**Hand-over after the visit: electric rod actuator, 100 mm stroke**

The customer runs press-fitting and lifting stations in its own plants, and its fitters do the repairs. It wants electric rod actuators in place of air cylinders, 3,000 a year.

**Work**
- Lift 115 kg upright at 70 mm/s, accelerating at 3 m/s².
- Push and pull 2,230 N continuously and 3,340 N briefly.
- Hold 2,000 N with the power off.
- Lost motion at the rod: 0.1 mm at most. Rod rotation: 0.5° each way at most.
- The stations' own guides take side loads.

**Room**
- Retracted: 325 mm long, 90 mm wide, and 180 mm high including plugs. Mass: 6.5 kg at most.

**Must fit**
- Rod end: M16 x 2 female, held by a 36 mm spanner. Rod axis 44 mm above the base plate.
- Front: four M8 on a 60 mm square. A rear clevis uses the same pattern.
- Base: M8 in two rows 44 mm apart, at 38, 83 and 203 mm from the front face; one 6 mm locating pin in each row, at 60.5 mm.
- Stocked servo motors: 50 mm pilot, 70 mm bolt circle, 14 x 30 mm shaft.
- The plants' 4 mm round cylinder switches.
- Existing cabinets: three-phase 200 V drives for 400 W motors, and 24 V DC.

**Surroundings**
- Dusty, dry halls up to 40 °C; IP50.
- Someone will heave at whatever sticks out: allow 400 N.
- Fitters must be able to change the motor and anything that wears with the actuator still bolted to its base plate.

**Our side**
- We make linear drives. Moulds and dies are single-cavity, and assembly is by hand at benches.

# The design

## What the rod asks of 400 W

Lifting takes 115 × (9.81 + 3) = 1,470 N. The brief peak of 3,340 N is therefore the structural load, in both directions. At 70 mm/s it needs 3,340 × 0.07 / 0.8 = 292 W, within 400 W.

I take 0.8 as the efficiency from motor to rod. The motor gives 1.27 N m continuously, and the driver limits it to 1.9 N m.

## Motor above, thrust below

| Choice | Option | At the brief's limits | Result |
|---|---|---|---|
| Motor place | In line | 37 rod + 230 body and bearings + 30 shaft + 138 motor = 435 mm | Over 325 |
| | Beside the body | 38 + 70 + 30 = 138 mm wide | Over 90 |
| | On top | 293 long, 82 wide, 162 high | Chosen |
| Reduction | 1:1, 5 mm lead | 1.9 × 2π / 0.005 × 0.8 = 1,910 N | Too weak |
| | 4:7, 10 mm lead | 1,670 N | Too weak |
| | 4:7, 5 mm lead | 3,340 N | Chosen |
| Stopping rotation | Flats along the rod | Needs a shaped seal and bushing | Rejected |
| | Keys inside the body | Rod stays round and takes a stock seal | Chosen |

Pulleys of 20 and 35 teeth with a stock 280 mm belt put the shafts 70.2 mm apart. That leaves 2.2 mm between motor flange and body. The motor can shift 1.5 mm each way to tension the belt.

At 70 mm/s the screw turns at 840 rpm and the motor at 1,470 rpm. Peak belt pull is 1.9 N m / 15.9 mm = 120 N.

## Rod, keys and screw

The rod is a 40 mm tube with a 34 mm bore, so the 20 mm ball screw runs inside it. A bronze bushing guides the front. A split acetal ring on the piston guides the rear, with 0.1 mm radial play in the 63 mm bore.

At full stroke these guides are only 48 mm apart, and the rod end overhangs the bushing by 155 mm. A side load would reach the bushing 4.2 times over, so the outside guides are essential.

Two keys on the acetal ring run in grooves of the body. They react the screw's 3.3 N m: 3.3 / (2 × 0.032) = 52 N each. A 10 mm key in a 10.3 mm groove, with the play in the piston's slots, lets the rod turn about 0.31° each way.

An acetal wear ring steadies the screw's tip in the rod. The moving rod displaces 88 cm³/s, which passes through a sintered breather in the body's side, between the switch grooves. Between the rails it would face the base plate, and a clogged one could not be changed in place. Its head stands out 3.5 mm, which makes the actuator 38 + 3.5 + 40 = 81.5 mm wide.

## Carrying 3,340 N past a thin cover

Two angular contact bearings take thrust both ways. Their holder is screwed to the belt case, and four sleeve bolts clamp the case to the body. When the rod pushes, each bolt takes 835 N: 835 / 20.1 = 42 MPa in its M6 stud. When it pulls, the load hangs on four M4 screws in the bearings' retainer and four in their holder: 835 / 8.8 = 95 MPa each.

The bolt heads pass through the cover, stand 0.3 mm proud and carry the M8 threads for the clevis. Threads in the cover would put the clevis load through a 2.5 mm skin.

## Holding without power

Six 20 N springs clamp a friction disc on two faces at a mean radius of 16.5 mm. At a friction of 0.4 they hold 6 × 20 × 0.4 × 2 × 0.0165 = 1.6 N m, or 3,500 N at the rod. The 24 V coil must pull the armature through 0.2 mm. I estimate 230 N of pull when warm, against 120 N of springs; this needs a test.

## Motor and cables

The stator and rotor are a bought frameless set. The stator is shrunk 0.08 mm tight into its housing. At 90 °C, 11.5 × 10⁻⁶ × 54 × 70 = 0.043 mm of that is lost. The 0.037 mm left still grips, provided the tolerances of bore and stator together take less; the drawing must set them so.

An optical encoder reads the angle at standstill, so the driver has torque before the brake opens. Separate plugs for power, brake and encoder sit on top of the motor. No cable enters the body or crosses a moving joint.

## Pieces and processes

| Pieces | Material | Process and what it asks |
|---|---|---|
| Body | Aluminium 6063-T6 | Extruded, bored, anodised; switch and key grooves come with the section |
| Stator and brake housings | Aluminium 6063-T6 | Extruded, turned, painted; corner notches admit the motor screws |
| Belt case, cover | Aluminium A380 | Die-cast, milled, painted; drafted walls |
| Rod cover, piston, bearing holder and retainer, pulleys, disc hub | Aluminium 6061-T6 | Turned, then milled or drilled as needed |
| Motor adapter, motor flange | Aluminium 6061-T6 | Milled from plate; turned from square bar |
| Pulley flange | Aluminium 5052-H32 | Laser cut |
| Rod | Stainless 304 | Tube, turned, ground, hard chromed |
| Rod socket, brake yoke | 11SMnPb30 | Turned, milled, plated |
| Bushing | Phosphor bronze | Turned |
| Spacer, brake spacers, wear ring holder | Stainless 303 | Turned |
| Lock nut, brake hub | 42CrMo4 | Turned, blackened |
| Motor shaft | C45 | Turned, seats ground |
| Sleeve bolts | 23MnB4 | Cold headed, hardened |
| Armature, brake plate | S235 | Laser cut; armature ground |
| Brake springs | Spring steel | Coiled |
| Rotation stopper, wear ring | Acetal | Moulded, drafted from the middle |
| Encoder cap | PBT-GF30 V0 | Moulded with two slides |
| Encoder board | FR4 | Etched, populated |

Ball screw, bearings, belt, seal, breather, magnet, friction disc, coil, code disc, sensor, connectors and fasteners are bought.

## Built from the rear, repaired from the rear

1. Join piston, nut, screw, bearings and rod; slide them into the body from behind.
2. Fit the rod cover, retaining ring and socket in front.
3. Bolt on the belt case and fit the large pulley.
4. Build the motor, with the brake released while it slides onto its hub. Fix the motor to its adapter and the adapter to the case.
5. With the motor low, slide on the belt. Screw on the small pulley's outer flange, tension the belt and close the cover.

For a new belt, the fitter first lowers or props any upright load, which the motor's brake holds only through the belt, then removes any rear clevis, the cover and that flange, and slackens the motor. Taking out the four screws that were slackened frees the motor, whose 35 mm pulley passes the 41 mm window. Seal and bushing come out over the rod end. With the large pulley and the belt case off, the screw group leaves rearward and needs about 290 mm of free space behind the body.

## Check against the brief

| Target | Result | Verdict |
|---|---|---|
| 100 mm stroke, 70 mm/s | 100 mm plus 4 mm before each stop; 1,470 motor rpm | Met |
| Lift 115 kg at 3 m/s² | 0.84 N m for the load; about 1.2 N m with rotating parts, against 1.27 continuous and 1.9 briefly | Met for torque; heating to be tested |
| 2,230 N continuous, 3,340 N peak | 2,234 N and 3,343 N at the assumed efficiency of 0.8: no reserve | Not shown: below 0.8 the reduction must grow, as the drives are for 400 W motors. To be tested: efficiency, heating, and bending of the case floor |
| Hold 2,000 N | 3,500 N; friction may fall to 0.23 | Met by calculation |
| Lost motion 0.1 mm | About 0.07 mm estimated; the nut has up to 0.02 | To be tested |
| Rotation 0.5° | 0.31° at nominal sizes | Met at those sizes only; groove tolerance and key wear may together add 0.2 mm of play, to be set on the drawing and tested |
| 325 x 90 x 180 mm | 292.9 x 81.5 x 162.4 mm | Met |
| 6.5 kg | 5.8 kg | Met |
| Rod end, base, front, clevis, motor and switch interfaces | Built to the given sizes | Met in size; switching points to be tested |
| 200 V, 400 W; 24 V DC | 292 W at peak thrust; 8 W brake coil; encoder sends its angle as serial data | Supply met; encoder link to the existing drives to be tested |
| IP50 | Joints have no gaskets; 0.2 mm gaps stay open round the bolt heads | To be tested |
| 40 °C hall | Stator fit holds at 90 °C at nominal sizes | Temperature to be tested |
| 400 N by hand | At the encoder cap's end: 400 × 0.132 = 53 N m on the motor's M3 tie screws, about 108 MPa in the most loaded one; class 8.8 yields at 640 MPa, which leaves 530 for preload and heat | Screws met; case wall, extended rod, plastic cap and plugs to be tested |
| Repair on the base plate | Motor, belt, seal, bushing and screw group come out; the breather unscrews from the body's side | Met where 290 mm is free behind the body; the customer must confirm it |
| 3,000 a year, single-cavity tools, bench assembly | Five moulded or cast pieces, hand-built groups | Output to be tested |

One weak spot I can't accept unguarded: the brake acts through the belt, so a broken belt releases an upright load. The installation manual must therefore require a catch on the station's own guide that carries the load whenever someone can reach beneath it, and forbid upright use without one. The customer has yet to agree to this; if it refuses, the screw needs a brake of its own.

Two others are open questions to the customer. Turns are not counted without power, so the rod must be homed after switch-on; otherwise the encoder must be a multi-turn one. The end stops have no bumpers, so homing runs at creep speed and limited torque; if faster impacts are possible, bumpers must be added.

design.py (build123d, millimetres) builds the pieces and their assembly, and ends with product, the parts list, where each made piece names the folder of its shop programs. Its other words: bodies: what moves as one, the first standing still; joins: how the copies of a body hold; joints: a tree, each at 0 in the pose drawn; after: joints that move first; stops: copies that meet at the end of a range; couples: gears, screws, belts and cables; springs: their two ends; cables: drawn only; order: each copy with the way it comes from, and how far; show: about six seconds of the product at work; stands: false if it is held, hung or bolted down; mounted: what a wall, door or bench holds; carries: the load of its use; yearly: how many are made in a year; spec: the ratings, loads, sizes and flows of such a product; drives: what moves each axis; tools: tool points with their payload; unit: two parts of one bought reducer or screw. Part 1 of 2:

FILE: design.py
"""Electric rod actuator, frame 63, 100 stroke, with a braked 400 W servo motor on top."""
import functools
import math

from build123d import *


# ---- Axes and lengths; x runs from the body's front face to the rear
AXIS_Z = 44
STROKE, OVERRUN, ROD_OUT = 100, 4, 37.4
BODY_L = 223.2
PAD_T, CASE_T, COVER_T, ADAPTER_T = 3, 22, 10, 11
LEAD = 5

# ---- Belt drive: HTD 5M, belt 280-5M-15
TOOTH_PITCH, MOTOR_TEETH, SCREW_TEETH, BELT_TEETH = 5, 20, 35, 56
CENTRES = 70.2
PITCH_LINE, GROOVE_W, GROOVE_DEEP, TIP_R = 0.57, 3.2, 2.16, 0.3
BELT_W, BELT_BACK, BELT_TOOTH_W, BELT_TOOTH_H = 15, 1.6, 2.9, 2.05
MOTOR_PULLEY_D = MOTOR_TEETH * TOOTH_PITCH / math.pi - 2 * PITCH_LINE
SCREW_PULLEY_D = SCREW_TEETH * TOOTH_PITCH / math.pi - 2 * PITCH_LINE

# ---- ISO metric threads: pitch, tap drill, clearance hole, counterbore and countersink
PITCH = {2: 0.4, 2.5: 0.45, 3: 0.5, 4: 0.7, 5: 0.8, 6: 1, 8: 1.25, 16: 2}
TAP_DRILL = {2: 1.6, 2.5: 2.05, 3: 2.5, 4: 3.3, 5: 4.2, 6: 5, 8: 6.8, 16: 14}
CLEAR = {2: 2.4, 2.5: 2.9, 3: 3.4, 4: 4.5, 5: 5.5, 6: 6.6}
SPOT, SUNK_HEAD = {2: 4.5, 3: 6, 4: 8, 5: 9.5}, {3: 6.7, 4: 9}
DRILL_POINT, REAM_STOCK, REAM_ROOM = 140, 0.2, 1.5
SLIP, LEAD_IN = 0.05, 0.5  # play of a pilot in its seat, and the chamfer that leads it in

# ---- Body
FLANK, BAND, BAND_HALF, BAND_FOOT, CORNER_R, LOBE_R = 37, 38, 11, 13.7, 11, 8
RAIL_SPAN, RAIL_W, RAIL_FLARE, BELLY = 44, 12, 1.3, 38.5
SWITCH_OFF, SWITCH_D, SWITCH_MOUTH, SWITCH_SUNK = 20, 4.2, 2.8, 2.4
FACE_SQUARE, FACE_THREAD = 60, 16
BORE, BORE_LEAD_IN, GUIDE_W, GUIDE_FLOOR = 63, 1.5, 10.3, 33.4
SEAT_D, RING_GROOVE_D, RING_GROOVE_X, RING_GROOVE_W, RING_T = 68, 71, 2.9, 2.65, 2.5  # DIN 472, 68
ROD_COVER_X, ROD_COVER_L = 5.5, 20
FOOT_HOLES_X, FOOT_THREAD = (38, 83, 203), 10
LOCATOR_X, LOCATOR_D, LOCATOR_SLOT, LOCATOR_DEEP = 60.5, 6, 7, 6
REAR_SEAT_L, CASE_BOLT_THREAD = 8, 16.5
BREATHER_X, BREATHER_M, BREATHER_L = 207, 5, 4  # the air that the rod displaces passes here, in the side, where a spanner reaches it
CASE_PIN, CASE_PIN_D, CASE_PIN_DEEP, CASE_PIN_ROOM = (22, -33.5), 4, 7, 3.5


def four(x, y):
    return [(x, y), (-x, y), (-x, -y), (x, -y)]


def around(r, *angles):
    return [(r * math.cos(math.radians(a)), r * math.sin(math.radians(a))) for a in angles]


FACE_HOLES = four(FACE_SQUARE / 2, FACE_SQUARE / 2)

# ---- Rod and socket
ROD_D, ROD_PLAY = 40, 0.08
SOCKET_HEAD, SOCKET_BEVEL, SOCKET_TAPER, FLATS, FLATS_L, END_THREAD = 20, 1, 3, 36, 15, 21
ROD_BORE, SOCKET_M, SOCKET_SPIGOT, ROD_M, FINE, RELIEF_W = 34, 36, 14, 39, 1.5, 3
SOCKET_NECK, ROD_NECK, ROD_RELIEF, PISTON_RELIEF = SOCKET_M - 2.3, ROD_M - 2, SOCKET_M + 0.4, ROD_M + 0.4
SEAL_D, SEAL_W, SEAL_X, BUSH_D, BUSH_L, BUSH_X = 45, 4, 1.5, 47, 14, 5.6
BUSH_TIGHT, BUSH_CLOSES = 0.08, 0.05  # pressing closes the bushing's bore, which is turned so much larger

# ---- Piston, nut, screw and bearings
PISTON_X = ROD_COVER_X + ROD_COVER_L + STROKE + OVERRUN
PISTON_D, PISTON_L, NOSE_D, NOSE_L, ROD_IN, ROD_PILOT = 62, 49.5, 51, 20, 18, 4
ROD_X = SOCKET_HEAD - ROD_OUT
ROD_L = PISTON_X + ROD_IN - ROD_X
MAGNET_D, MAGNET_BORE, MAGNET_W = 61, 54, 4
MAGNET_SEAT_D, MAGNET_SEAT_L = MAGNET_BORE - 0.3, MAGNET_W + 0.2
# The stopper is the rod's second guide: it meets the bore after 0.1, and at full stroke the bushing would cock after 0.3
STOPPER_D, STOPPER_BORE, STOPPER_L, STOPPER_SLIT, STOPPER_DRAFT = BORE - 0.2, 58, 16, 2, 0.15
STOPPER_SEAT_L = STOPPER_L + 0.5  # with this end play the thrust passes from piston to nut, never through stopper and magnet
STOPPER_FROM = PISTON_L - MAGNET_SEAT_L - STOPPER_SEAT_L
STOPPER_AT = STOPPER_FROM + STOPPER_L / 2
SHOE_W, SHOE_ROOT, SHOE_TIP, SHOE_WALL, SHOE_NOSE = 10, 27.2, 33, 2, 2
SHOE_FLOOR, SHOE_PLAY, SHOE_POCKET_L, SHOE_POCKET_R = 27, 0.05, STOPPER_L + 7, 2.6
NUT_D, NUT_BODY, NUT_FLANGE_D, NUT_FLANGE_T, NUT_FLATS, NUT_GRIP = 34, 31, 57, 10, 40, 4.5
NUT_BOLTS, NUT_BOLT_THREAD = around(22.5, 60, 120, 240, 300), 13
NUT_X = PISTON_X + PISTON_L
RETAINER_X, RETAINER_D, RETAINER_T, RETAINER_SUNK = NUT_X + NUT_FLANGE_T + OVERRUN, 60, 6, 4.2
BEARING_X, BEARING_BORE, BEARING_D, BEARING_W, BEARING_RING, SHOULDER_D = RETAINER_X + RETAINER_T, 15, 35, 11, 21.4, 30
BEARING_PROUD = 2.3  # the outer ring stands out of the holder; the retainer is centred on it and clamps it
TAKE_UP = 0.8  # retainer, pulley and pulley nut stay clear of their shoulders by more than the 0.5 that a pair of bearings may be short
HOLDER_D, HOLDER_L, HOLDER_SPIGOT_D, HOLDER_SPIGOT_L = 54, BODY_L - BEARING_X - BEARING_PROUD, 40, 4
RETAINER_BOLTS, RETAINER_THREAD = around(22.5, 0, 90, 180, 270), 10
HOLDER_BOLTS, HOLDER_FLANGE_T = around(30, 45, 135, 225, 315), REAR_SEAT_L - 0.15  # the belt case seats on the body, not on this flange
SPACER_T, LOCK_NUT_AF = 2, 19
SCREW_D, SCREW_X, SCREW_L, JOURNAL_D = 20, 3, 247, 12
WEAR_X, WEAR_HOLDER_D, WEAR_HOLDER_L, WEAR_D, WEAR_T, WEAR_W = 7, 32.6, 11, 33.7, 1.5, 6
CLIP_X, CLIP_D, CLIP_GROOVE_W = WEAR_X - 1.3, 9, 1.15  # DIN 6799, 9

# ---- Belt case, cover and adapter
CASE_W, CASE_H, CASE_R = 80, 142, 10
CASE_MID = (CASE_H - CASE_W) / 2
PAD_W, PAD_R = 76.5, 10
COVER_X, MOTOR_X = BODY_L + CASE_T, BODY_L + PAD_T - ADAPTER_T
COVER_BOLTS = [(x, y) for x in (35, -35) for y in (0, CENTRES)]
NOTCH_R, NOTCH_MOUTH, NOTCH_FLOOR, SEAM = 5.5, 14, 4, 0.6
OUTER_DRAFT, INNER_DRAFT, COVER_DRAFT = 1.1, 2.4, 1.5
WALL, CASE_FLOOR, BOSS_D, PIN_BOSS_D, COVER_BOLT_THREAD = 2.5, 5.5, 9, 7, 13.5
MOTOR_FLOOR, BELT_ROOM = 6.5, 1.2  # the wall that carries the motor is thicker, except beside the belt
COVER_PINS, COVER_PIN_D, COVER_PIN_DEEP = [(0, CASE_MID + way * 66.5) for way in (1, -1)], 3, 6
# Four sleeve bolts hold the case and stand through the cover; a rear clevis is screwed to their heads, so its load goes straight into the body
SLEEVE_M, SLEEVE_STUD, SLEEVE_RUN_OUT, SLEEVE_D, SLEEVE_PROUD = 6, 20, 3, 9.5, 0.3
SLEEVE_HEAD_D, SLEEVE_HEAD_L, SLEEVE_AF, SLEEVE_FLATS_L = 12, 8.5, 11, 5
SLEEVE_L = CASE_T - CASE_FLOOR + COVER_T + SLEEVE_PROUD
CLEVIS_M, CLEVIS_THREAD, SLEEVE_HOLE, SLEEVE_BOSS_D = 8, 9, 12.4, 16.5
ADAPTER_BORE, ADAPTER_SPIGOT_D, ADAPTER_SPIGOT_L, TENSION, WASHER_T = 36.5, 41, 2, 3, 0.8
ADAPTER_BOLTS, ADAPTER_CORNER = four(25.5, 13), 2.5

# ---- Pulleys
BELT_X = BODY_L + CASE_FLOOR + 1.3
PULLEY_X, PULLEY_W, SCREW_HUB_L = BELT_X - 0.5, BELT_W + 1, 15
LOCK_NUT_T = PULLEY_X - BEARING_X - 2 * BEARING_W - SPACER_T  # the screw's pulley is clamped against the lock nut's face
LOCK_THREAD_END, JOURNAL_END = PULLEY_X - TAKE_UP, PULLEY_X + SCREW_HUB_L - TAKE_UP
SHAFT_COLLAR = 4
MOTOR_HUB_D, RIM_D, RIM_T, RIM_BORE, SET_SCREW_AT = 28, 35, 1, 16, 4.5
RIM_BOLTS, RIM_M, RIM_THREAD = around(10.5, 60, 180, 300), 2.5, 6.5  # the outer flange is screwed on after the belt
TEETH_FROM = PULLEY_X - MOTOR_X - SHAFT_COLLAR

MOTOR_SQUARE, FLANGE_T, FLANGE_CORNER = 60, 7, 2
PILOT_D, PILOT_L, RECESS_L, SHAFT_D, SHAFT_OUT = 50, 3, 3.5, 14, 30
MOTOR_BOLTS = around(35, 45, 135, 225, 315)
HOUSING_HALF, EAR, EAR_R = 29.7, 19.5, 5
STATOR_HOUSING_L, BRAKE_HOUSING_L, CAP_L = 65, 40, 26.5
BRAKE_S = FLANGE_T + STATOR_HOUSING_L
CAP_S = BRAKE_S + BRAKE_HOUSING_L
CAP_WALL, CAP_TAPER = 2.5, 0.3

# ---- Inside the motor
TIE_BOLTS, TIE_SUNK, TIE_THREAD = [(16, 26), (-26, 16), (-16, -26), (26, -16)], 3.3, 7.5
STATOR_D, STATOR_BORE, STATOR_S, STACK_L, STATOR_STOP_D = 54, 30, 21, 40, 53
STATOR_TIGHT = 0.08  # shrunk in, with the housing at 150 C; 0.037 is left at 90 C, which holds over 60 N m
END_TURNS, LEAD_RING = 4, 3
FLANGE_END, FLANGE_BORE = 14.5, 22  # a sleeve reaches the drive bearing's inner ring through this bore
CIRCLIP_GROOVE_D, CIRCLIP_GROOVE_W, CIRCLIP_T = 37, 1.6, 1.5  # DIN 472, 35
ROTOR_D, ROTOR_SEAT, SHAFT_END = 29, 16, 124
BRAKE_SPIGOT_L, BRAKE_ROOM_D, BRAKE_ROOM_L, LIP_L, LIP_PLAY = 2.5, 51, 31, 7, 0.15
YOKE_D, YOKE_L, YOKE_BORE, COIL_D, COIL_BORE, COIL_DEEP, LEAD_SLOT = 50, 20, 13, 36, 22, 16, 5
LEAD_GROOVE = (0, YOKE_D / 2 + 0.5)  # the coil's leads lie here while the yoke slides in
YOKE_S = BRAKE_S + BRAKE_ROOM_L - YOKE_L
AIR_GAP, ARMATURE_T, DISC_T, PLATE_T, PLATE_D, PLATE_BORE, DISC_D = 0.2, 3.8, 4, 2, 49.5, 27, 37
LINING_BORE, LINING_T = 29, 0.3
ARMATURE_S = YOKE_S - AIR_GAP - ARMATURE_T
DISC_S = ARMATURE_S - DISC_T
POST_D, POST_BORE, POST_L, YOKE_THREAD, YOKE_SCREW_SUNK = 5, 3.2, AIR_GAP + ARMATURE_T + DISC_T, 6, 10.5
YOKE_BOLTS, SPRINGS = around(21.5, 30, 150, 270), around(21.5, *range(0, 360, 60))
# Six springs of 20 N hold 1.6 N m at a friction of 0.4, which is 3,500 N at the rod; the warm coil pulls 230 N
SPRING_D, SPRING_WIRE, SPRING_L, SPRING_FREE, SPRING_POCKET = 4.5, 0.8, 11, 13.2, 4.8
HUB_L, HUB_D, HUB_AF, HUB_BORE, HUB_ROOM = 9, 25, 20, 13, 0.6
DISC_LEAD_IN = 0.4  # with the hub's chamfer it draws in a disc that lies 0.9 off centre; the spacers allow 0.5
HUB_S = ARMATURE_S - HUB_ROOM - HUB_L
HUB_SQUARE_AT = DISC_S - HUB_S - HUB_ROOM
TAIL_S, TAIL_BORE, TAIL_D, TAIL_W, TAIL_RING, WAVE_H, TAIL_SHOULDER_D = 103.5, 10, 26, 8, 15.1, 1.5, 20
WAVES, WAVE_FREE = 3, 2.5
DISC_HUB_S, DISC_HUB_D, DISC_HUB_L, DISC_HUB_BORE, DISC_SCREW_AT = 112.5, 16, 10.7, 8, 8
CODE_D, CODE_BORE, CODE_T, CODE_GAP = 30, 11, 1, 0.6
STANDOFFS, STANDOFF_L, STANDOFF_THREAD = around(20, 0, 120, 240), 9, 7  # their corners clear the code disc by 2.1
BOARD_S, BOARD_D, BOARD_T = CAP_S + LIP_L + STANDOFF_L, 48, 1.6
SENSOR_AT, HEADER_AT, HEADER_TURN = (-16, 0), (-2, 8.5), 90
LOOP_R, LOOP_Y, LOOP_LIFT = 11, -9, 2.6  # the encoder's lead lies in a loop over the board, so that the cap can be lifted off
CAP_SCREWS, CAP_SCREW_AT, CAP_THREAD = (5, -5), 4.2, 6.5  # flush in the far side, where a key reaches them

# ---- Connectors: x, y, and the way the outlet points
POWER_AT, BRAKE_AT, ENCODER_AT = (153.4, 3.5, 0), (132.9, -1.1, 167), (89.2, -6.3, -13)
POWER_BASE, BRAKE_BASE, ENCODER_BASE = (18.5, 22.4, 7.5), (17.5, 17, 5.5), (18.5, 21.5, 6.5)
POWER_HOOD, BRAKE_HOOD, ENCODER_HOOD = (16.5, 19, 11), (12.6, 11.4, 11.2), (18.2, 14, 6.2)
# Glands: height of the axis over the socket, diameter, length, the cable's diameter, and that of the collar at the nose, if it isn't a dome
POWER_GLAND, BRAKE_GLAND, ENCODER_GLAND = (4.3, 12, 5.5, 6.5, 10), (5.4, 10.6, 4.5, 4.7, 0), (0.6, 10.4, 5.5, 7, 8.8)
CAP_PAD_S, CAP_PAD_Y, CAP_PAD_T = (3, 25.7), (-18.7, 8), 2
POWER_SCREWS, POWER_LEADS, EARTH_STUD = [(5, -6.5), (-5, 6.5)], (-4.5, -2), (3.5, 5.5)
BRAKE_SCREWS, BRAKE_LEADS = [(-2.5, 2.7), (-2.5, -2.7)], (4.5, 0)
ENCODER_SCREWS, ENCODER_LEADS = [(2, 4.2), (2, -4.2)], (-5.3, 0)
POWER_HOLE, BRAKE_HOLE, SOCKET_GRIP, PLUG_IN, LUG_T, LOCK_WASHER_T = 7, 5, 2.8, 3, 0.5, 0.4
EARTH_SPOT_D, EARTH_SPOT_DEEP = 6.5, 0.2  # spot-faced, and masked against the paint
LUG_AT = LOCK_WASHER_T - EARTH_SPOT_DEEP  # the serrated washer bites into the lug and the bare housing
ENCODER_SLOT, ENCODER_PILOT = (11, 5), 1.75  # the board's plug passes through this slot
# Mating faces: place, length, width, and the contacts along and across
POWER_POCKET, BRAKE_POCKET, ENCODER_POCKET = (0, 12, 7, 2, 2), (3.2, 4.5, 7, 1, 2), (-4.5, 6, 10, 3, 3)

CUT = Mode.SUBTRACT
FLIP = Rot(180, 0, 0)
UP, DOWN, ASIDE = Rot(-90, 0, 0), Rot(90, 0, 0), Rot(0, -90, 0)


# ---- Places

def on_rod(x, at=(0, 0)):
    """On the rod's axis at x: z points to the rear, y up."""
    return Plane((x, 0, AXIS_Z), x_dir=(0, 1, 0), z_dir=(1, 0, 0)).location * Pos(*at)


def on_motor(s, at=(0, 0)):
    """On the motor's axis at s: z points to the encoder, y up."""
    return Plane((MOTOR_X - s, 0, AXIS_Z + CENTRES), x_dir=(0, -1, 0), z_dir=(-1, 0, 0)).location * Pos(*at)


def on_top(connector, high=0, at=(0, 0)):
    """On a connector's seat: x points along its outlet."""
    x, y, angle = connector
    pad = CAP_PAD_T if connector == ENCODER_AT else 0
    return Pos(x, y, AXIS_Z + CENTRES + HOUSING_HALF + pad + high) * Rot(0, 0, angle) * Pos(*at)


def under(connector, points, s):
    """Points of a connector's seat, in the coordinates of the housing that begins at s."""
    return [tuple((on_motor(s).inverse() * on_top(connector, 0, p)).position) for p in points]


def at_height(points, z, turn=Rot()):
    return [Pos(x, y, z) * turn for x, y in points]


# ---- Sketches and holes

def bevelled(corners):
    """A half section's corners (diameter, z, chamfer) as points (radius, z)."""
    plain, points = [Vector(c[0] / 2, c[1]) for c in corners], []
    for k, (corner, here) in enumerate(zip(corners, plain)):
        beside = (plain[k - 1], plain[(k + 1) % len(plain)])
        points += [here + (p - here).normalized() * corner[2] for p in beside] if corner[2:] else [here]
    return [(p.X, p.Y) for p in points]


def half_section(corners):
    with BuildSketch(Plane.XZ) as sketch:
        with BuildLine():
            Polyline(*bevelled(corners), close=True)
        make_face()
    return sketch.sketch


def turned(corners):
    with BuildPart() as piece:
        revolve(half_section(corners), Axis.Z)
    return piece.part


def sleeve(bore, outside, length, chamfer=0):
    return [c + (chamfer,) * bool(chamfer) for c in ((bore, 0), (outside, 0), (outside, length), (bore, length))]


def rounded(corners):
    """An outline through corners (x, y, radius)."""
    with BuildSketch() as sketch:
        Polygon(*[c[:2] for c in corners], align=None)
        for radius in sorted({c[2] for c in corners if c[2]}):
            spots = [c[:2] for c in corners if c[2] == radius]
            fillet([v for v in sketch.vertices() if any(math.dist((v.X, v.Y), p) < 1e-6 for p in spots)], radius)
    return sketch.sketch


def oblong(width, height, radius=0):
    return rounded([(x, y, radius) for x, y in four(width / 2, height / 2)])


def point_of(drill):
    return drill / 2 / math.tan(math.radians(DRILL_POINT / 2))


def blind(d, deep, drill, drilled):
    """A hole toward -z, finished to d over its depth, that ends in the drill's point."""
    step = [(d, -deep), (drill, -deep)] if d != drill else []
    return turned([(0, 0), (d, 0), *step, (drill, -drilled), (0, -drilled - point_of(drill))])


def tapped(m, deep):
    return blind(m, deep, TAP_DRILL[m], deep + 3 * PITCH[m])


def mouth(d, size):
    """The chamfer of a hole toward -z."""
    return turned([(0, 0), (d + 2 * size, 0), (d - 2 * size, -2 * size), (0, -2 * size)])


def reamed(d, deep):
    return blind(d, deep, d - REAM_STOCK, deep + REAM_ROOM)


# ---- Body

def body_section(bore=BORE):
    lobe, rail_in, rail_out = FACE_SQUARE / 2, (RAIL_SPAN - RAIL_W) / 2, (RAIL_SPAN + RAIL_W) / 2
    with BuildSketch() as section:
        add(rounded([(FLANK, -lobe, 0), (FLANK, FLANK, CORNER_R), (-FLANK, FLANK, CORNER_R), (-FLANK, -lobe, 0)]))
        with Locations((lobe, -lobe), (-lobe, -lobe)):
            Circle(LOBE_R)
        with BuildLine():
            rail = [(rail_in - RAIL_FLARE, -FLANK), (rail_in, -AXIS_Z), (rail_out, -AXIS_Z), (rail_out + RAIL_FLARE, -lobe)]
            Polyline(*rail, *[(-x, y) for x, y in rail[::-1]])
            ThreePointArc((-rail[0][0], -FLANK), (0, -BELLY), rail[0])
        make_face()
        for angle in (0, 90, 180):
            add(rounded([(FLANK, -BAND_FOOT, 0), (BAND, -BAND_HALF, 0), (BAND, BAND_HALF, 0), (FLANK, BAND_FOOT, 0)]), rotation=angle)
            # Keyhole grooves for 4 mm round auto switches
            with Locations(*[Rot(0, 0, angle) * Pos(FLANK - SWITCH_SUNK, way * SWITCH_OFF) for way in (1, -1)]):
                Circle(SWITCH_D / 2, mode=CUT)
                Rectangle(2 * SWITCH_SUNK, SWITCH_MOUTH, align=(Align.MIN, Align.CENTER), mode=CUT)
        Circle(bore / 2, mode=CUT)
        RectangleRounded(GUIDE_W, 2 * GUIDE_FLOOR, 0.4, mode=CUT)
    return section.sketch


def make_body():
    front = ROD_COVER_X + ROD_COVER_L
    with BuildPart() as body:
        extrude(body_section(), BODY_L)
        for place, deep in ((Pos(), front), (Pos(0, 0, BODY_L) * FLIP, REAR_SEAT_L)):
            add(place * turned([(0, 0), (SEAT_D + 2 * LEAD_IN, 0), (SEAT_D, LEAD_IN), (SEAT_D, deep), (0, deep)]), mode=CUT)
        with Locations((0, 0, BODY_L - REAR_SEAT_L)):
            add(mouth(BORE, BORE_LEAD_IN), mode=CUT)
        with BuildSketch(Plane.XY.offset(RING_GROOVE_X)):
            Circle(RING_GROOVE_D / 2)
        extrude(amount=RING_GROOVE_W, mode=CUT)
        with Locations(*at_height(FACE_HOLES, 0, FLIP)):
            add(tapped(8, FACE_THREAD), mode=CUT)
            add(mouth(8, LEAD_IN), mode=CUT)
        with Locations(*at_height(FACE_HOLES, BODY_L)):
            add(tapped(SLEEVE_M, CASE_BOLT_THREAD), mode=CUT)
        with Locations(Pos(BAND, 0, BREATHER_X) * Rot(0, 90, 0)):
            Hole(BREATHER_M / 2, BAND - BORE / 2 + 1)
        with Locations((*CASE_PIN, BODY_L)):
            add(reamed(CASE_PIN_D, CASE_PIN_DEEP), mode=CUT)
        with Locations(*[Pos(way * RAIL_SPAN / 2, -AXIS_Z, x) * DOWN for x in FOOT_HOLES_X for way in (1, -1)]):
            add(tapped(8, FOOT_THREAD), mode=CUT)
        with BuildSketch(Plane.XZ.offset(AXIS_Z)):
            with Locations((-RAIL_SPAN / 2, LOCATOR_X)):
                Circle(LOCATOR_D / 2)
            with Locations((RAIL_SPAN / 2, LOCATOR_X)):
                SlotOverall(LOCATOR_SLOT, LOCATOR_D)
        extrude(amount=-LOCATOR_DEEP, mode=CUT)
    return body.part


# ---- Rod, its guide and the piston

ROD_FIT = ROD_D - ROD_PLAY
ROD_COVER = [(ROD_D + 0.6, 0), (SEAT_D - SLIP, 0, 0.3), (SEAT_D - SLIP, ROD_COVER_L, 0.3), (BUSH_D, ROD_COVER_L, 0.3),
             (BUSH_D, BUSH_X), (SEAL_D, BUSH_X, 0.3), (SEAL_D, SEAL_X), (ROD_D + 0.6, SEAL_X)]
BUSHING = sleeve(ROD_D + BUSH_CLOSES, BUSH_D + BUSH_TIGHT, BUSH_L, 0.4)
ROD_THREAD_AT = ROD_L - ROD_IN + ROD_PILOT - 0.5 + RELIEF_W
ROD = [(SOCKET_M, 0, 0.3), (ROD_FIT, 0, 0.3), (ROD_FIT, ROD_THREAD_AT - RELIEF_W), (ROD_NECK, ROD_THREAD_AT - RELIEF_W),
       (ROD_NECK, ROD_THREAD_AT), (ROD_M, ROD_THREAD_AT), (ROD_M, ROD_L, 1), (ROD_BORE, ROD_L, 0.4),
       (ROD_BORE, SOCKET_SPIGOT + RELIEF_W), (ROD_RELIEF, SOCKET_SPIGOT + RELIEF_W), (ROD_RELIEF, SOCKET_SPIGOT), (SOCKET_M, SOCKET_SPIGOT)]
SOCKET_L = SOCKET_HEAD + SOCKET_SPIGOT
SOCKET = [(0, 0), (ROD_D - 3, 0), (ROD_D - 1, SOCKET_BEVEL), (ROD_FIT, SOCKET_TAPER), (ROD_FIT, SOCKET_HEAD, 0.3), (SOCKET_NECK, SOCKET_HEAD),
          (SOCKET_NECK, SOCKET_HEAD + RELIEF_W), (SOCKET_M, SOCKET_HEAD + RELIEF_W), (SOCKET_M, SOCKET_L, 1), (0, SOCKET_L)]
PISTON = [(ROD_D, 0, 0.5), (NOSE_D, 0, 0.3), (NOSE_D, NOSE_L), (PISTON_D, NOSE_L, 1), (PISTON_D, STOPPER_FROM, 0.3),
          (STOPPER_BORE, STOPPER_FROM), (STOPPER_BORE, PISTON_L - MAGNET_SEAT_L, 0.5),
          (MAGNET_SEAT_D, PISTON_L - MAGNET_SEAT_L), (MAGNET_SEAT_D, PISTON_L, 0.5), (NUT_D, PISTON_L, 0.5), (NUT_D, ROD_IN),
          (PISTON_RELIEF, ROD_IN), (PISTON_RELIEF, ROD_IN - RELIEF_W), (ROD_M, ROD_IN - RELIEF_W), (ROD_M, ROD_PILOT), (ROD_D, ROD_PILOT)]


def make_rod_cover():
    return turned(ROD_COVER)


def make_bushing():
    return turned(BUSHING)


def make_rod():
    return turned(ROD)


def make_rod_socket():
    with BuildPart() as socket:
        revolve(half_section(SOCKET), Axis.Z)
        add(FLIP * tapped(16, END_THREAD), mode=CUT)
        for angle in (0, 90, 180, 270):
            with BuildSketch(Plane.XZ.rotated((0, 0, angle))):
                Polygon((FLATS / 2, 0), (FLATS / 2 + 3, 0), (FLATS / 2 + 3, FLATS_L + 3), (FLATS / 2, FLATS_L), align=None)
            extrude(amount=ROD_D / 2, both=True, mode=CUT)
    return socket.part


def shoe_pocket():
    with BuildSketch() as pocket:
        RectangleRounded(SHOE_W + SHOE_PLAY, SHOE_POCKET_L, SHOE_POCKET_R)
    return pocket.sketch


def make_piston():
    with BuildPart() as piston:
        revolve(half_section(PISTON), Axis.Z)
        with Locations(*at_height(NUT_BOLTS, PISTON_L)):
            add(tapped(5, NUT_BOLT_THREAD), mode=CUT)
        for angle in (0, 180):
            extrude(Rot(0, 0, angle) * Pos(0, SHOE_FLOOR, STOPPER_AT) * UP * shoe_pocket(), SHOE_TIP - SHOE_FLOOR, mode=CUT)
    return piston.part


def make_rotation_stopper():
    """A split guide ring with two cored keys, whose ends taper to find their grooves; drafted both ways from its middle."""
    half, draft, high = STOPPER_L / 2, STOPPER_DRAFT, SHOE_TIP - SHOE_ROOT
    key = [(-half, SHOE_NOSE, 0.8), (SHOE_NOSE - half, draft, draft), (0, 0, 0), (half - SHOE_NOSE, draft, draft), (half, SHOE_NOSE, 0.8)]
    cored = [(-half, draft), (0, 0), (half, draft)]
    with BuildPart() as stopper:
        revolve(half_section([(STOPPER_BORE + draft, -half), (STOPPER_D - draft, -half, LEAD_IN), (STOPPER_D, 0), (STOPPER_D - draft, half, LEAD_IN),
                              (STOPPER_BORE + draft, half), (STOPPER_BORE, 0)]), Axis.Z)
        for y in (SHOE_ROOT + high / 2, -SHOE_ROOT - high / 2):
            loft([Pos(0, y, z) * oblong(SHOE_W - narrower, high - lower) for z, narrower, lower in key], ruled=True)
            loft([Pos(0, y, z) * oblong(SHOE_W - 2 * SHOE_WALL + more, high - 2 * SHOE_WALL + more, 0.7) for z, more in cored], ruled=True, mode=CUT)
        loft([Pos(STOPPER_D / 2, 0, z) * oblong(2 * (STOPPER_D - STOPPER_BORE), STOPPER_SLIT + more) for z, more in cored], ruled=True, mode=CUT)
    return stopper.part


WEAR_GROOVE_D, WEAR_GROOVE_W = WEAR_D - 2 * WEAR_T - 0.05, WEAR_W + 0.2
WEAR_LAND = (WEAR_HOLDER_L - WEAR_GROOVE_W) / 2
WEAR_HOLDER = [(JOURNAL_D, 0, 0.3), (WEAR_HOLDER_D, 0, 0.8), (WEAR_HOLDER_D, WEAR_LAND), (WEAR_GROOVE_D, WEAR_LAND),
               (WEAR_GROOVE_D, WEAR_LAND + WEAR_GROOVE_W), (WEAR_HOLDER_D, WEAR_LAND + WEAR_GROOVE_W),
               (WEAR_HOLDER_D, WEAR_HOLDER_L, 0.3), (JOURNAL_D, WEAR_HOLDER_L, 0.3)]


def make_wear_ring_holder():
    return turned(WEAR_HOLDER)


def make_wear_ring():
    """Split, and drafted both ways from its middle."""
    bore, draft = WEAR_D - 2 * WEAR_T, 0.1
    with BuildPart() as ring:
        revolve(half_section([(bore + draft, 0), (WEAR_D - draft, 0), (WEAR_D, WEAR_W / 2), (WEAR_D - draft, WEAR_W),
                              (bore + draft, WEAR_W), (bore, WEAR_W / 2)]), Axis.Z)
        with Locations((0, WEAR_D / 2, WEAR_W / 2)):
            Box(2, 4 * WEAR_T, WEAR_W, mode=CUT)
    return ring.part


# ---- The screw's support

HOLDER_END = HOLDER_L + HOLDER_SPIGOT_L
HOLDER = [(BEARING_D, 0, 0.5), (HOLDER_D, 0, 0.5), (HOLDER_D, HOLDER_L - HOLDER_FLANGE_T), (SEAT_D - SLIP, HOLDER_L - HOLDER_FLANGE_T, 0.3),
          (SEAT_D - SLIP, HOLDER_L, 0.3), (HOLDER_SPIGOT_D - SLIP, HOLDER_L), (HOLDER_SPIGOT_D - SLIP, HOLDER_END, 0.5),
          (SHOULDER_D, HOLDER_END, 0.3), (SHOULDER_D, 2 * BEARING_W - BEARING_PROUD), (BEARING_D, 2 * BEARING_W - BEARING_PROUD)]
RETAINER_L = RETAINER_T + BEARING_PROUD - TAKE_UP
RETAINER = [(SHOULDER_D, 0, 0.3), (RETAINER_D, 0, 0.3), (RETAINER_D, RETAINER_L, 0.3), (BEARING_D + SLIP, RETAINER_L, 0.3),
            (BEARING_D + SLIP, RETAINER_T), (SHOULDER_D, RETAINER_T)]
SPACER = sleeve(BEARING_BORE + 0.1, 21, SPACER_T, 0.2)
LOCK_NUT = [(BEARING_BORE, 0, 0.3), (LOCK_NUT_AF - 0.4, 0), (LOCK_NUT_AF + 3.6, 1.2), (LOCK_NUT_AF + 3.6, LOCK_NUT_T - 1.2),
            (LOCK_NUT_AF - 0.4, LOCK_NUT_T), (BEARING_BORE, LOCK_NUT_T, 0.3)]


def make_bearing_holder():
    with BuildPart() as holder:
        revolve(half_section(HOLDER), Axis.Z)
        with Locations(*at_height(RETAINER_BOLTS, 0, FLIP)):
            add(tapped(4, RETAINER_THREAD), mode=CUT)
        with Locations(*at_height(HOLDER_BOLTS, HOLDER_L)):
            Hole(4 / 2, HOLDER_FLANGE_T)
    return holder.part


def make_bearing_retainer():
    with BuildPart() as retainer:
        revolve(half_section(RETAINER), Axis.Z)
        with Locations(*at_height(RETAINER_BOLTS, 0, FLIP)):
            CounterBoreHole(CLEAR[4] / 2, SPOT[4] / 2, RETAINER_SUNK)
    return retainer.part


def make_spacer():
    return turned(SPACER)


def make_lock_nut():
    with BuildPart() as nut:
        with BuildSketch():
            RegularPolygon(LOCK_NUT_AF / 2, 6, major_radius=False)
        extrude(amount=LOCK_NUT_T)
        revolve(half_section(LOCK_NUT), Axis.Z, mode=Mode.INTERSECT)
    return nut.part


# ---- Belt drive

def toothed(d, teeth, first):
    with BuildSketch() as wheel:
        Circle(d / 2)
        with PolarLocations(d / 2, teeth, first):
            SlotOverall(2 * GROOVE_DEEP, GROOVE_W, mode=CUT)
        tips = [v for v in wheel.vertices() if abs(math.hypot(v.X, v.Y) - d / 2) < 1e-4 and abs(v.Y) > 1e-4]
        fillet(tips, TIP_R)
    return wheel.sketch


# Keyways to DIN 6885: width, and reach from the axis
SCREW_KEYWAY, MOTOR_KEYWAY = (4, JOURNAL_D / 2 + 1.8), (5, SHAFT_D / 2 + 2.3)
SCREW_KEY_L, SCREW_KEY_FLOOR, SCREW_KEY_X = 12, JOURNAL_D / 2 - 2.5, PULLEY_X + 7.2
MOTOR_KEY_L, MOTOR_KEY_FLOOR, MOTOR_KEY_S = 22, SHAFT_D / 2 - 3, -16.5
MOTOR_KEYS = [(MOTOR_KEY_FLOOR, MOTOR_KEY_S), (ROTOR_SEAT / 2 - 3, STATOR_S + STACK_L / 2)]
SCREW_PULLEY = [(JOURNAL_D, 0, 0.3), (SCREW_PULLEY_D, 0), (SCREW_PULLEY_D, PULLEY_W, LEAD_IN), (30, PULLEY_W), (30, SCREW_HUB_L), (JOURNAL_D, SCREW_HUB_L, 0.3)]
RIM_AT = TEETH_FROM + PULLEY_W
# Hub, fixed flange, teeth, and the pilot for the outer flange
MOTOR_PULLEY = [(SHAFT_D, 0, 0.3), (MOTOR_HUB_D, 0, 0.5), (MOTOR_HUB_D, TEETH_FROM - 1.5), (RIM_D, TEETH_FROM - 1.5), (RIM_D, TEETH_FROM, 0.4),
                (MOTOR_PULLEY_D, TEETH_FROM), (MOTOR_PULLEY_D, RIM_AT, LEAD_IN), (RIM_BORE, RIM_AT), (RIM_BORE, RIM_AT + RIM_T, 0.3), (SHAFT_D, RIM_AT + RIM_T)]


def grooves(d, teeth, first):
    with BuildSketch() as room:
        Circle(d / 2 + 1)
        add(toothed(d, teeth, first), mode=CUT)
    return room.sketch


def make_screw_pulley():
    with BuildPart() as pulley:
        revolve(half_section(SCREW_PULLEY), Axis.Z)
        extrude(grooves(SCREW_PULLEY_D, SCREW_TEETH, -90), PULLEY_W, mode=CUT)
        with BuildSketch():
            Rectangle(*SCREW_KEYWAY[::-1], align=(Align.MIN, Align.CENTER))
        extrude(amount=PULLEY_W, mode=CUT)
    return pulley.part


def make_motor_pulley():
    with BuildPart() as pulley:
        revolve(half_section(MOTOR_PULLEY), Axis.Z)
        extrude(Pos(0, 0, TEETH_FROM) * grooves(MOTOR_PULLEY_D, MOTOR_TEETH, 90), PULLEY_W, mode=CUT)
        with BuildSketch():
            Rectangle(*MOTOR_KEYWAY[::-1], align=(Align.MIN, Align.CENTER))
        extrude(amount=RIM_AT + RIM_T, mode=CUT)
        with BuildSketch(Plane.YZ):
            with Locations((0, SET_SCREW_AT)):
                Circle(4 / 2)
        extrude(amount=MOTOR_HUB_D, mode=CUT)
        with Locations(*at_height(RIM_BOLTS, RIM_AT)):
            add(tapped(RIM_M, RIM_THREAD), mode=CUT)
    return pulley.part


def pulley_flange_outline():
    with BuildSketch() as outline:
        Circle(RIM_D / 2)
        Circle(RIM_BORE / 2 + 0.05, mode=CUT)
        with Locations(*RIM_BOLTS):
            Circle(CLEAR[RIM_M] / 2, mode=CUT)
    return outline.sketch


def make_pulley_flange():
    with BuildPart() as flange:
        extrude(pulley_flange_outline(), RIM_T)
    return flange.part


def case_outline(inset=0):
    with BuildSketch() as outline:
        with Locations((0, CASE_MID)):
            RectangleRounded(CASE_W - 2 * inset, CASE_H - 2 * inset, CASE_R - inset)
    return outline.sketch


def belt_room(wall, bosses):
    """The room inside the wall, less the bosses that stand against it: (their places, their diameter)."""
    with BuildSketch() as room:
        add(case_outline(wall))
        for places, d in bosses:
            for x, y in places:
                with Locations(Pos(x, y) * Rot(0, 0, math.degrees(math.atan2(y * (x == 0), x))) * Pos(5, 0)):
                    SlotCenterToCenter(10, d, mode=CUT)
                if x and y < 0:  # it fills its corner
                    with Locations((x + math.copysign(5, x), y - 5)):
                        RectangleRounded(d + 10, d + 10, d / 2, mode=CUT)
        ends = [(e @ t, e % t) for e in room.edges() for t in (0, 1)]
        kinks = [p for p, way in ends if any((p - q).length < 1e-4 and way.cross(other).length > 0.1 for q, other in ends)]
        fillet([v for v in room.vertices() if any((Vector(v) - p).length < 1e-4 for p in kinks)], 2)
    return room.sketch


RIM_BOSSES = [(COVER_BOLTS, BOSS_D), (COVER_PINS, PIN_BOSS_D)]


def case_room(rim, floor):
    with BuildPart() as room:
        extrude(Pos(0, 0, rim) * belt_room(WALL, RIM_BOSSES), floor - rim, taper=INNER_DRAFT)
        fillet(room.edges().group_by(Axis.Z)[0], 0.8)
    return room.part


def motor_land():
    with BuildPart() as land:
        with BuildSketch(Plane.XY.offset(CASE_FLOOR)):
            with Locations((0, PAD_W / 2)):
                Rectangle(CASE_W, CASE_H / 2, align=(Align.CENTER, Align.MIN))
            add(belt_loop(BELT_BACK + BELT_ROOM), mode=CUT)
        extrude(amount=MOTOR_FLOOR - CASE_FLOOR + 1, taper=15)
    return land.part


def case_casting(stock=0):
    """The belt case before drilling, with stock on its two joint faces."""
    rim = CASE_T + stock
    with BuildPart() as case:
        extrude(Pos(0, 0, rim) * case_outline(), PAD_T - rim, taper=OUTER_DRAFT)
        fillet(case.edges().group_by(Axis.Z)[0], 0.5)
        with BuildSketch(Plane.XY.offset(PAD_T)):
            RectangleRounded(PAD_W, PAD_W, PAD_R)
        extrude(amount=-PAD_T - stock, taper=3)
        fillet(case.faces().filter_by(Plane.XY).filter_by_position(Axis.Z, PAD_T - 0.01, PAD_T + 0.01)[0].inner_wires()[0].edges(), 0.5)
        add(case_room(rim, CASE_FLOOR) - motor_land(), mode=CUT)
        add(case_room(rim, MOTOR_FLOOR), mode=CUT)
    return case.part


def motor_window():
    """The adapter's spigot slides here when the belt is tensioned."""
    with BuildSketch() as window:
        with Locations((0, CENTRES)):
            SlotCenterToCenter(TENSION, ADAPTER_SPIGOT_D, rotation=90)
    return window.sketch


def tension_slots():
    with BuildSketch() as slots:
        with Locations(*[(x, y + CENTRES) for x, y in ADAPTER_BOLTS]):
            SlotCenterToCenter(TENSION, CLEAR[4], rotation=90)
    return slots.sketch


def make_belt_case():
    with BuildPart() as case:
        add(case_casting())
        chamfer(case.faces().sort_by(Axis.Z)[-1].outer_wire().edges(), SEAM)
        add(turned([(0, 0), (HOLDER_SPIGOT_D + 2 * LEAD_IN, 0), (HOLDER_SPIGOT_D, LEAD_IN), (HOLDER_SPIGOT_D, CASE_T), (0, CASE_T)]), mode=CUT)
        extrude(motor_window(), MOTOR_FLOOR, mode=CUT)
        extrude(tension_slots(), MOTOR_FLOOR, mode=CUT)
        with Locations(*at_height(FACE_HOLES, CASE_FLOOR)):
            Hole(CLEAR[SLEEVE_M] / 2)
        with Locations(*at_height(HOLDER_BOLTS, CASE_FLOOR)):
            CounterSinkHole(CLEAR[4] / 2, SUNK_HEAD[4] / 2, counter_sink_angle=90)
        with Locations(*at_height([CASE_PIN], 0, FLIP)):  # blind, so that the pin cannot reach the belt
            add(blind(CASE_PIN_D + 0.1, 0, CASE_PIN_D + 0.1, CASE_PIN_ROOM), mode=CUT)
        with Locations(*at_height(COVER_BOLTS, CASE_T)):
            add(tapped(5, COVER_BOLT_THREAD), mode=CUT)
        with Locations(*at_height(COVER_PINS, CASE_T)):
            add(reamed(COVER_PIN_D, COVER_PIN_DEEP), mode=CUT)
    return case.part


def screw_notch():
    """Open to the side, with flared flanks."""
    reach = CASE_W / 2 - COVER_BOLTS[0][0]
    flare = math.atan((NOTCH_MOUTH / 2 - NOTCH_R) / reach)
    x, y = -NOTCH_R * math.sin(flare), NOTCH_R * math.cos(flare)
    far = (2 * reach, y + (2 * reach - x) * math.tan(flare))
    with BuildPart() as notch:
        with BuildSketch():
            with BuildLine():
                ThreePointArc((x, y), (-NOTCH_R, 0), (x, -y))
                Polyline((x, -y), (far[0], -far[1]), far, (x, y))
            make_face()
        extrude(amount=NOTCH_FLOOR - COVER_T, taper=3)
        fillet(notch.edges().group_by(Axis.Z)[0].sort_by(Axis.X)[:-1], 0.6)
    return notch.part


def cover_casting(stock=0):
    """The cover before drilling, with stock on its joint face."""
    step = NOTCH_FLOOR - WALL
    with BuildPart() as cover:
        extrude(Pos(0, 0, -stock) * case_outline(), COVER_T + stock, taper=COVER_DRAFT)
        fillet(cover.edges().group_by(Axis.Z)[-1], 0.5)
        extrude(Pos(0, 0, -stock) * belt_room(WALL - 0.5, RIM_BOSSES), step + stock, taper=4, mode=CUT)
        bosses = [(COVER_BOLTS, 2 * (NOTCH_R + WALL)), (COVER_PINS, PIN_BOSS_D + 1), (FACE_HOLES, SLEEVE_BOSS_D)]
        extrude(Pos(0, 0, step) * belt_room(WALL, bosses), COVER_T - WALL - step, taper=4, mode=CUT)
        fillet(cover.edges().filter_by_position(Axis.Z, COVER_T - WALL - 0.01, COVER_T - WALL + 0.01), 0.8)
        with Locations(*[Pos(x, y, COVER_T) * Rot(0, 0, 180 * (x < 0)) for x, y in COVER_BOLTS]):
            add(screw_notch(), mode=CUT)
    return cover.part


def make_case_cover():
    with BuildPart() as cover:
        add(cover_casting())
        joint = cover.faces().filter_by(Plane.XY).filter_by_position(Axis.Z, -0.01, 0.01)[0]
        chamfer(joint.outer_wire().edges(), SEAM)
        with Locations(*at_height(COVER_BOLTS, NOTCH_FLOOR)):
            Hole(CLEAR[5] / 2)
        with Locations(*at_height(COVER_PINS, 0, FLIP)):
            add(blind(COVER_PIN_D + 0.1, 0, COVER_PIN_D + 0.1, COVER_PIN_DEEP - 1), mode=CUT)
        with Locations(*at_height(FACE_HOLES, COVER_T)):
            Hole(SLEEVE_HOLE / 2)
    return cover.part


SLEEVE_NECK = SLEEVE_L - SLEEVE_HEAD_L
SLEEVE_BOLT = [(0, -SLEEVE_STUD), (SLEEVE_M, -SLEEVE_STUD, 0.7), (SLEEVE_M, 0, 0.25), (SLEEVE_D, 0), (SLEEVE_D, SLEEVE_NECK - (SLEEVE_HEAD_D - SLEEVE_D) / 2),
               (SLEEVE_HEAD_D, SLEEVE_NECK), (SLEEVE_HEAD_D, SLEEVE_L, 0.4), (0, SLEEVE_L)]


def sleeve_flats():
    with BuildSketch() as flats:
        RegularPolygon(SLEEVE_AF / 2, 6, major_radius=False)
    return flats.sketch


def make_sleeve_bolt():
    """Each takes 835 N of the full thrust, 42 MPa in its stud; its shank clears the belt by 1."""
    with BuildPart() as bolt:
        revolve(half_section(SLEEVE_BOLT), Axis.Z)
        with BuildSketch(Plane.XY.offset(SLEEVE_L)):
            Circle(SLEEVE_HEAD_D)
            add(sleeve_flats(), mode=CUT)
        extrude(amount=-SLEEVE_FLATS_L, mode=CUT)
        with Locations((0, 0, SLEEVE_L)):
            add(tapped(CLEVIS_M, CLEVIS_THREAD), mode=CUT)
    return bolt.part


def motor_square(corner):
    with BuildSketch() as square:
        Rectangle(MOTOR_SQUARE, MOTOR_SQUARE)
        chamfer(square.vertices(), corner)
    return square.sketch


ADAPTER_END, ADAPTER_SPIGOT_FIT = ADAPTER_T + ADAPTER_SPIGOT_L, ADAPTER_SPIGOT_D - 0.2


def make_motor_adapter():
    with BuildPart() as adapter:
        extrude(motor_square(ADAPTER_CORNER), ADAPTER_T)
        revolve(half_section([(0, 0), (ADAPTER_SPIGOT_FIT, 0), (ADAPTER_SPIGOT_FIT, ADAPTER_END, LEAD_IN), (0, ADAPTER_END)]), Axis.Z)
        revolve(half_section([(0, 0), (PILOT_D + 2 * LEAD_IN, 0), (PILOT_D, LEAD_IN), (PILOT_D, RECESS_L), (ADAPTER_BORE, RECESS_L),
                              (ADAPTER_BORE, ADAPTER_END), (0, ADAPTER_END)]), Axis.Z, mode=CUT)
        with Locations(*MOTOR_BOLTS):
            Hole(5 / 2)
        with Locations(*ADAPTER_BOLTS):
            Hole(4 / 2)
    return adapter.part


# ---- Motor

def housing_outline(inset=0, tip=0.4):
    """A square with a round-cornered notch at each corner, through which the motor's screws are reached."""
    half, ear = HOUSING_HALF - inset, EAR - inset
    quarter, corners = [(half, ear, tip), (ear, ear, EAR_R + inset), (ear, half, tip)], []
    for _ in range(4):
        corners += quarter
        quarter = [(-y, x, r) for x, y, r in quarter]
    return rounded(corners)


SWING = 1.5 * MOTOR_SQUARE  # a circle that clears the corners of the motor's sections
MOTOR_FLANGE = [(FLANGE_BORE, -PILOT_L, 0.3), (PILOT_D - 0.03, -PILOT_L, 0.5), (PILOT_D - 0.03, 0), (SWING, 0), (SWING, FLANGE_T),
                (STATOR_STOP_D - SLIP, FLANGE_T), (STATOR_STOP_D - SLIP, FLANGE_END, 0.5), (BEARING_D, FLANGE_END, 0.5),
                (BEARING_D, BEARING_W + CIRCLIP_GROOVE_W), (CIRCLIP_GROOVE_D, BEARING_W + CIRCLIP_GROOVE_W), (CIRCLIP_GROOVE_D, BEARING_W),
                (BEARING_D, BEARING_W), (BEARING_D, 0), (SHOULDER_D, 0), (SHOULDER_D, -1), (FLANGE_BORE, -1)]
STATOR_HOUSING = [(STATOR_STOP_D, 0, 0.4), (SWING, 0), (SWING, STATOR_HOUSING_L), (STATOR_D, STATOR_HOUSING_L, 0.4),
                  (STATOR_D, STATOR_S - FLANGE_T), (STATOR_STOP_D, STATOR_S - FLANGE_T)]
LIP_END, TAIL_SEAT_END = BRAKE_HOUSING_L + LIP_L, TAIL_S + TAIL_W + WAVE_H - BRAKE_S
LIP_HALF = HOUSING_HALF - CAP_WALL - LIP_PLAY
BRAKE_HOUSING = [(BRAKE_ROOM_D, -BRAKE_SPIGOT_L, 0.3), (STATOR_D - SLIP, -BRAKE_SPIGOT_L, 0.3), (STATOR_D - SLIP, 0), (SWING, 0), (SWING, LIP_END),
                 (TAIL_SHOULDER_D, LIP_END, 0.3), (TAIL_SHOULDER_D, TAIL_SEAT_END), (TAIL_D, TAIL_SEAT_END), (TAIL_D, BRAKE_ROOM_L, 0.4),
                 (YOKE_D, BRAKE_ROOM_L), (YOKE_D, BRAKE_ROOM_L - 4), (BRAKE_ROOM_D, BRAKE_ROOM_L - 5)]


def make_motor_flange():
    with BuildPart() as flange:
        extrude(Pos(0, 0, -PILOT_L) * motor_square(FLANGE_CORNER), PILOT_L + FLANGE_END)
        revolve(half_section(MOTOR_FLANGE), Axis.Z, mode=Mode.INTERSECT)
        with Locations(*MOTOR_BOLTS):
            Hole(CLEAR[5] / 2)
        with Locations(*at_height(TIE_BOLTS, 0, FLIP)):
            CounterBoreHole(CLEAR[3] / 2, SPOT[3] / 2, TIE_SUNK)
    return flange.part


def stator_housing_section():
    with BuildSketch() as section:
        add(housing_outline())
        with Locations(*TIE_BOLTS):
            Circle(CLEAR[3] / 2, mode=CUT)
    return section.sketch


def make_stator_housing():
    with BuildPart() as housing:
        extrude(stator_housing_section(), STATOR_HOUSING_L)
        revolve(half_section(STATOR_HOUSING), Axis.Z, mode=Mode.INTERSECT)
        for points, d in ((POWER_SCREWS, 2), ([EARTH_STUD], 3), ([POWER_LEADS], POWER_HOLE)):
            with Locations(*[Pos(p) * UP for p in under(POWER_AT, points, FLANGE_T)]):
                Hole(d / 2, 10)
        with Locations(*[Pos(p) * UP for p in under(POWER_AT, [EARTH_STUD], FLANGE_T)]):
            Hole(EARTH_SPOT_D / 2, EARTH_SPOT_DEEP)
    return housing.part


def lip_outline():
    return housing_outline(CAP_WALL + LIP_PLAY, 1)

def make_brake_housing():
    with BuildPart() as housing:
        extrude(Pos(0, 0, -BRAKE_SPIGOT_L) * housing_outline(), BRAKE_SPIGOT_L + BRAKE_HOUSING_L)
        extrude(Pos(0, 0, BRAKE_HOUSING_L) * lip_outline(), LIP_L)
        chamfer(housing.edges().group_by(Axis.Z)[-1], LEAD_IN)
        revolve(half_section(BRAKE_HOUSING), Axis.Z, mode=Mode.INTERSECT)
        with Locations(*at_height(TIE_BOLTS, 0, FLIP)):
            add(tapped(3, TIE_THREAD), mode=CUT)
        with Locations(*at_height(YOKE_BOLTS, LIP_END)):
            CounterBoreHole(CLEAR[3] / 2, SPOT[3] / 2, YOKE_SCREW_SUNK, LIP_END - BRAKE_ROOM_L)
        with Locations(*at_height(STANDOFFS, LIP_END)):
            add(tapped(3, STANDOFF_THREAD), mode=CUT)
        with Locations(*[Pos(-LIP_HALF, y, BRAKE_HOUSING_L + CAP_SCREW_AT) * ASIDE for y in CAP_SCREWS]):
            add(tapped(3, CAP_THREAD), mode=CUT)
        for points, d in ((BRAKE_SCREWS, 2), ([BRAKE_LEADS], BRAKE_HOLE)):
            with Locations(*[Pos(p) * UP for p in under(BRAKE_AT, points, BRAKE_S)]):
                Hole(d / 2, 10)
    return housing.part


def cap_shell(wall=0):
    """The cap's outside, or with its wall the room inside."""
    tip = 0.8 if wall else 0.4
    with BuildPart() as shell:
        loft([housing_outline(wall, tip), Pos(0, 0, CAP_L - wall) * housing_outline(wall + CAP_TAPER, tip)], ruled=True)
        if wall:
            fillet(shell.edges().group_by(Axis.Z)[-1], 0.6)
    return shell.part


def cap_outside():
    with BuildPart() as cap:
        add(cap_shell())
        with BuildSketch(Plane.XZ.offset(1 - HOUSING_HALF)):
            with Locations((-sum(CAP_PAD_Y) / 2, sum(CAP_PAD_S) / 2)):
                RectangleRounded(CAP_PAD_Y[1] - CAP_PAD_Y[0], CAP_PAD_S[1] - CAP_PAD_S[0], 2)
        extrude(amount=-1 - CAP_PAD_T, taper=2)
    return cap.part


def cap_top_holes():
    with BuildPart() as holes:
        with BuildSketch(Plane(on_motor(CAP_S).inverse() * on_top(ENCODER_AT))):
            with Locations(*ENCODER_SCREWS):
                Circle(ENCODER_PILOT / 2)
            with Locations(ENCODER_LEADS):
                SlotOverall(*ENCODER_SLOT, rotation=90)
        extrude(amount=CAP_WALL + CAP_PAD_T + 1, both=True)
    return holes.part


def cap_side_holes():
    head, hole, deep = SUNK_HEAD[3], CLEAR[3], CAP_WALL + 1
    with BuildPart() as holes:
        with Locations(*[Pos(-HOUSING_HALF, y, CAP_SCREW_AT) * ASIDE for y in CAP_SCREWS]):
            add(turned([(0, 10), (head, 10), (head, 0), (hole, (hole - head) / 2), (hole, -deep), (0, -deep)]))
    return holes.part


def make_encoder_cap():
    with BuildPart() as cap:
        add(cap_outside())
        for room in (cap_shell(CAP_WALL), cap_top_holes(), cap_side_holes()):
            add(room, mode=CUT)
    return cap.part


# Lands of the motor shaft from the pulley end: diameter, and the s at which each ends. Bearing seats m5; the hub is 0.04 tight.
SHAFT_LANDS = [(SHAFT_D - 0.02, -SHAFT_COLLAR), (BEARING_BORE + 0.01, BEARING_W), (19, STATOR_S), (ROTOR_SEAT - 0.04, STATOR_S + STACK_L),
               (15, HUB_S), (HUB_BORE + 0.04, HUB_S + HUB_L), (12, TAIL_S), (TAIL_BORE + 0.01, DISC_HUB_S), (DISC_HUB_BORE - 0.02, SHAFT_END)]


def shaft_corners(lands=SHAFT_LANDS):
    corners, start = [(0, -SHAFT_OUT)], -SHAFT_OUT
    sizes = [0, *(d for d, _ in lands), 0]
    for before, (d, end), after in zip(sizes, lands, sizes[2:]):
        corners += [(d, start, 0.2) if d > before else (d, start), (d, end, 0.2) if d > after else (d, end)]
        start = end
    return [*corners, (0, SHAFT_END)]


def key_outline(length, width):
    with BuildSketch() as outline:
        SlotOverall(length, width)
    return outline.sketch


def make_motor_shaft():
    with BuildPart() as shaft:
        revolve(half_section(shaft_corners()), Axis.Z)
        for floor, s in MOTOR_KEYS:
            extrude(Pos(0, floor, s) * UP * Rot(0, 0, 90) * key_outline(MOTOR_KEY_L, MOTOR_KEYWAY[0]), SHAFT_D, mode=CUT)
    return shaft.part


# ---- Brake and encoder

YOKE = sleeve(YOKE_BORE, YOKE_D - SLIP, YOKE_L, 0.3)
POST = sleeve(POST_BORE, POST_D, POST_L)
BRAKE_HUB = sleeve(HUB_BORE, HUB_D, HUB_L, 0.5)
DISC_HUB = [(DISC_HUB_BORE, 0, 0.3), (DISC_HUB_D, 0, 0.3), (DISC_HUB_D, DISC_HUB_L), (CODE_BORE - SLIP, DISC_HUB_L),
            (CODE_BORE - SLIP, DISC_HUB_L + 1, 0.3), (DISC_HUB_BORE, DISC_HUB_L + 1)]


def make_brake_yoke():
    with BuildPart() as yoke:
        revolve(half_section(YOKE), Axis.Z)
        add(turned(sleeve(COIL_BORE, COIL_D, COIL_DEEP)), mode=CUT)
        with BuildSketch():
            with Locations(*SPRINGS):
                Circle(SPRING_POCKET / 2)
        extrude(amount=SPRING_L - AIR_GAP, mode=CUT)
        with BuildSketch():
            with Locations((0, (COIL_D + YOKE_D) / 4)):
                Rectangle(LEAD_SLOT, YOKE_D - COIL_D)
        extrude(amount=LEAD_SLOT, mode=CUT)
        with Locations(LEAD_GROOVE):
            Hole(LEAD_SLOT / 2)
        with Locations(*YOKE_BOLTS):
            Hole(TAP_DRILL[3] / 2)
        with Locations(*at_height(YOKE_BOLTS, 0), *at_height(YOKE_BOLTS, YOKE_L)):
            Hole(3 / 2, YOKE_THREAD)
    return yoke.part


def armature_outline():
    """It covers both of the yoke's poles; three notches slide on the spacers and take the braking torque."""
    with BuildSketch() as outline:
        Circle(PLATE_D / 2)
        Circle(YOKE_BORE / 2 + 0.25, mode=CUT)
        with Locations(*[Pos(x, y) * Rot(0, 0, math.degrees(math.atan2(y, x))) * Pos(3, 0) for x, y in YOKE_BOLTS]):
            SlotCenterToCenter(6, POST_D + 0.3, mode=CUT)
    return outline.sketch


def make_armature():
    with BuildPart() as armature:
        extrude(armature_outline(), ARMATURE_T)
    return armature.part


def brake_plate_outline():
    with BuildSketch() as outline:
        Circle(PLATE_D / 2)
        Circle(PLATE_BORE / 2, mode=CUT)
        with Locations(*YOKE_BOLTS):
            Circle(CLEAR[3] / 2, mode=CUT)
    return outline.sketch


def make_brake_plate():
    with BuildPart() as plate:
        extrude(brake_plate_outline(), PLATE_T)
    return plate.part


def make_brake_spacer():
    return turned(POST)


def make_brake_spring():
    return turned(sleeve(SPRING_D - 2 * SPRING_WIRE, SPRING_D, SPRING_L))


def make_brake_hub():
    with BuildPart() as hub:
        extrude(oblong(HUB_AF, HUB_AF), HUB_L)
        chamfer(hub.edges().group_by(Axis.Z)[-1], LEAD_IN)
        with BuildSketch():
            Circle(HUB_D)
        extrude(amount=HUB_SQUARE_AT)
        revolve(half_section(BRAKE_HUB), Axis.Z, mode=Mode.INTERSECT)
    return hub.part


def make_disc_hub():
    with BuildPart() as hub:
        revolve(half_section(DISC_HUB), Axis.Z)
        with Locations(Pos(0, DISC_HUB_D / 2, DISC_SCREW_AT) * UP):
            Hole(3 / 2, DISC_HUB_D / 2)
    return hub.part
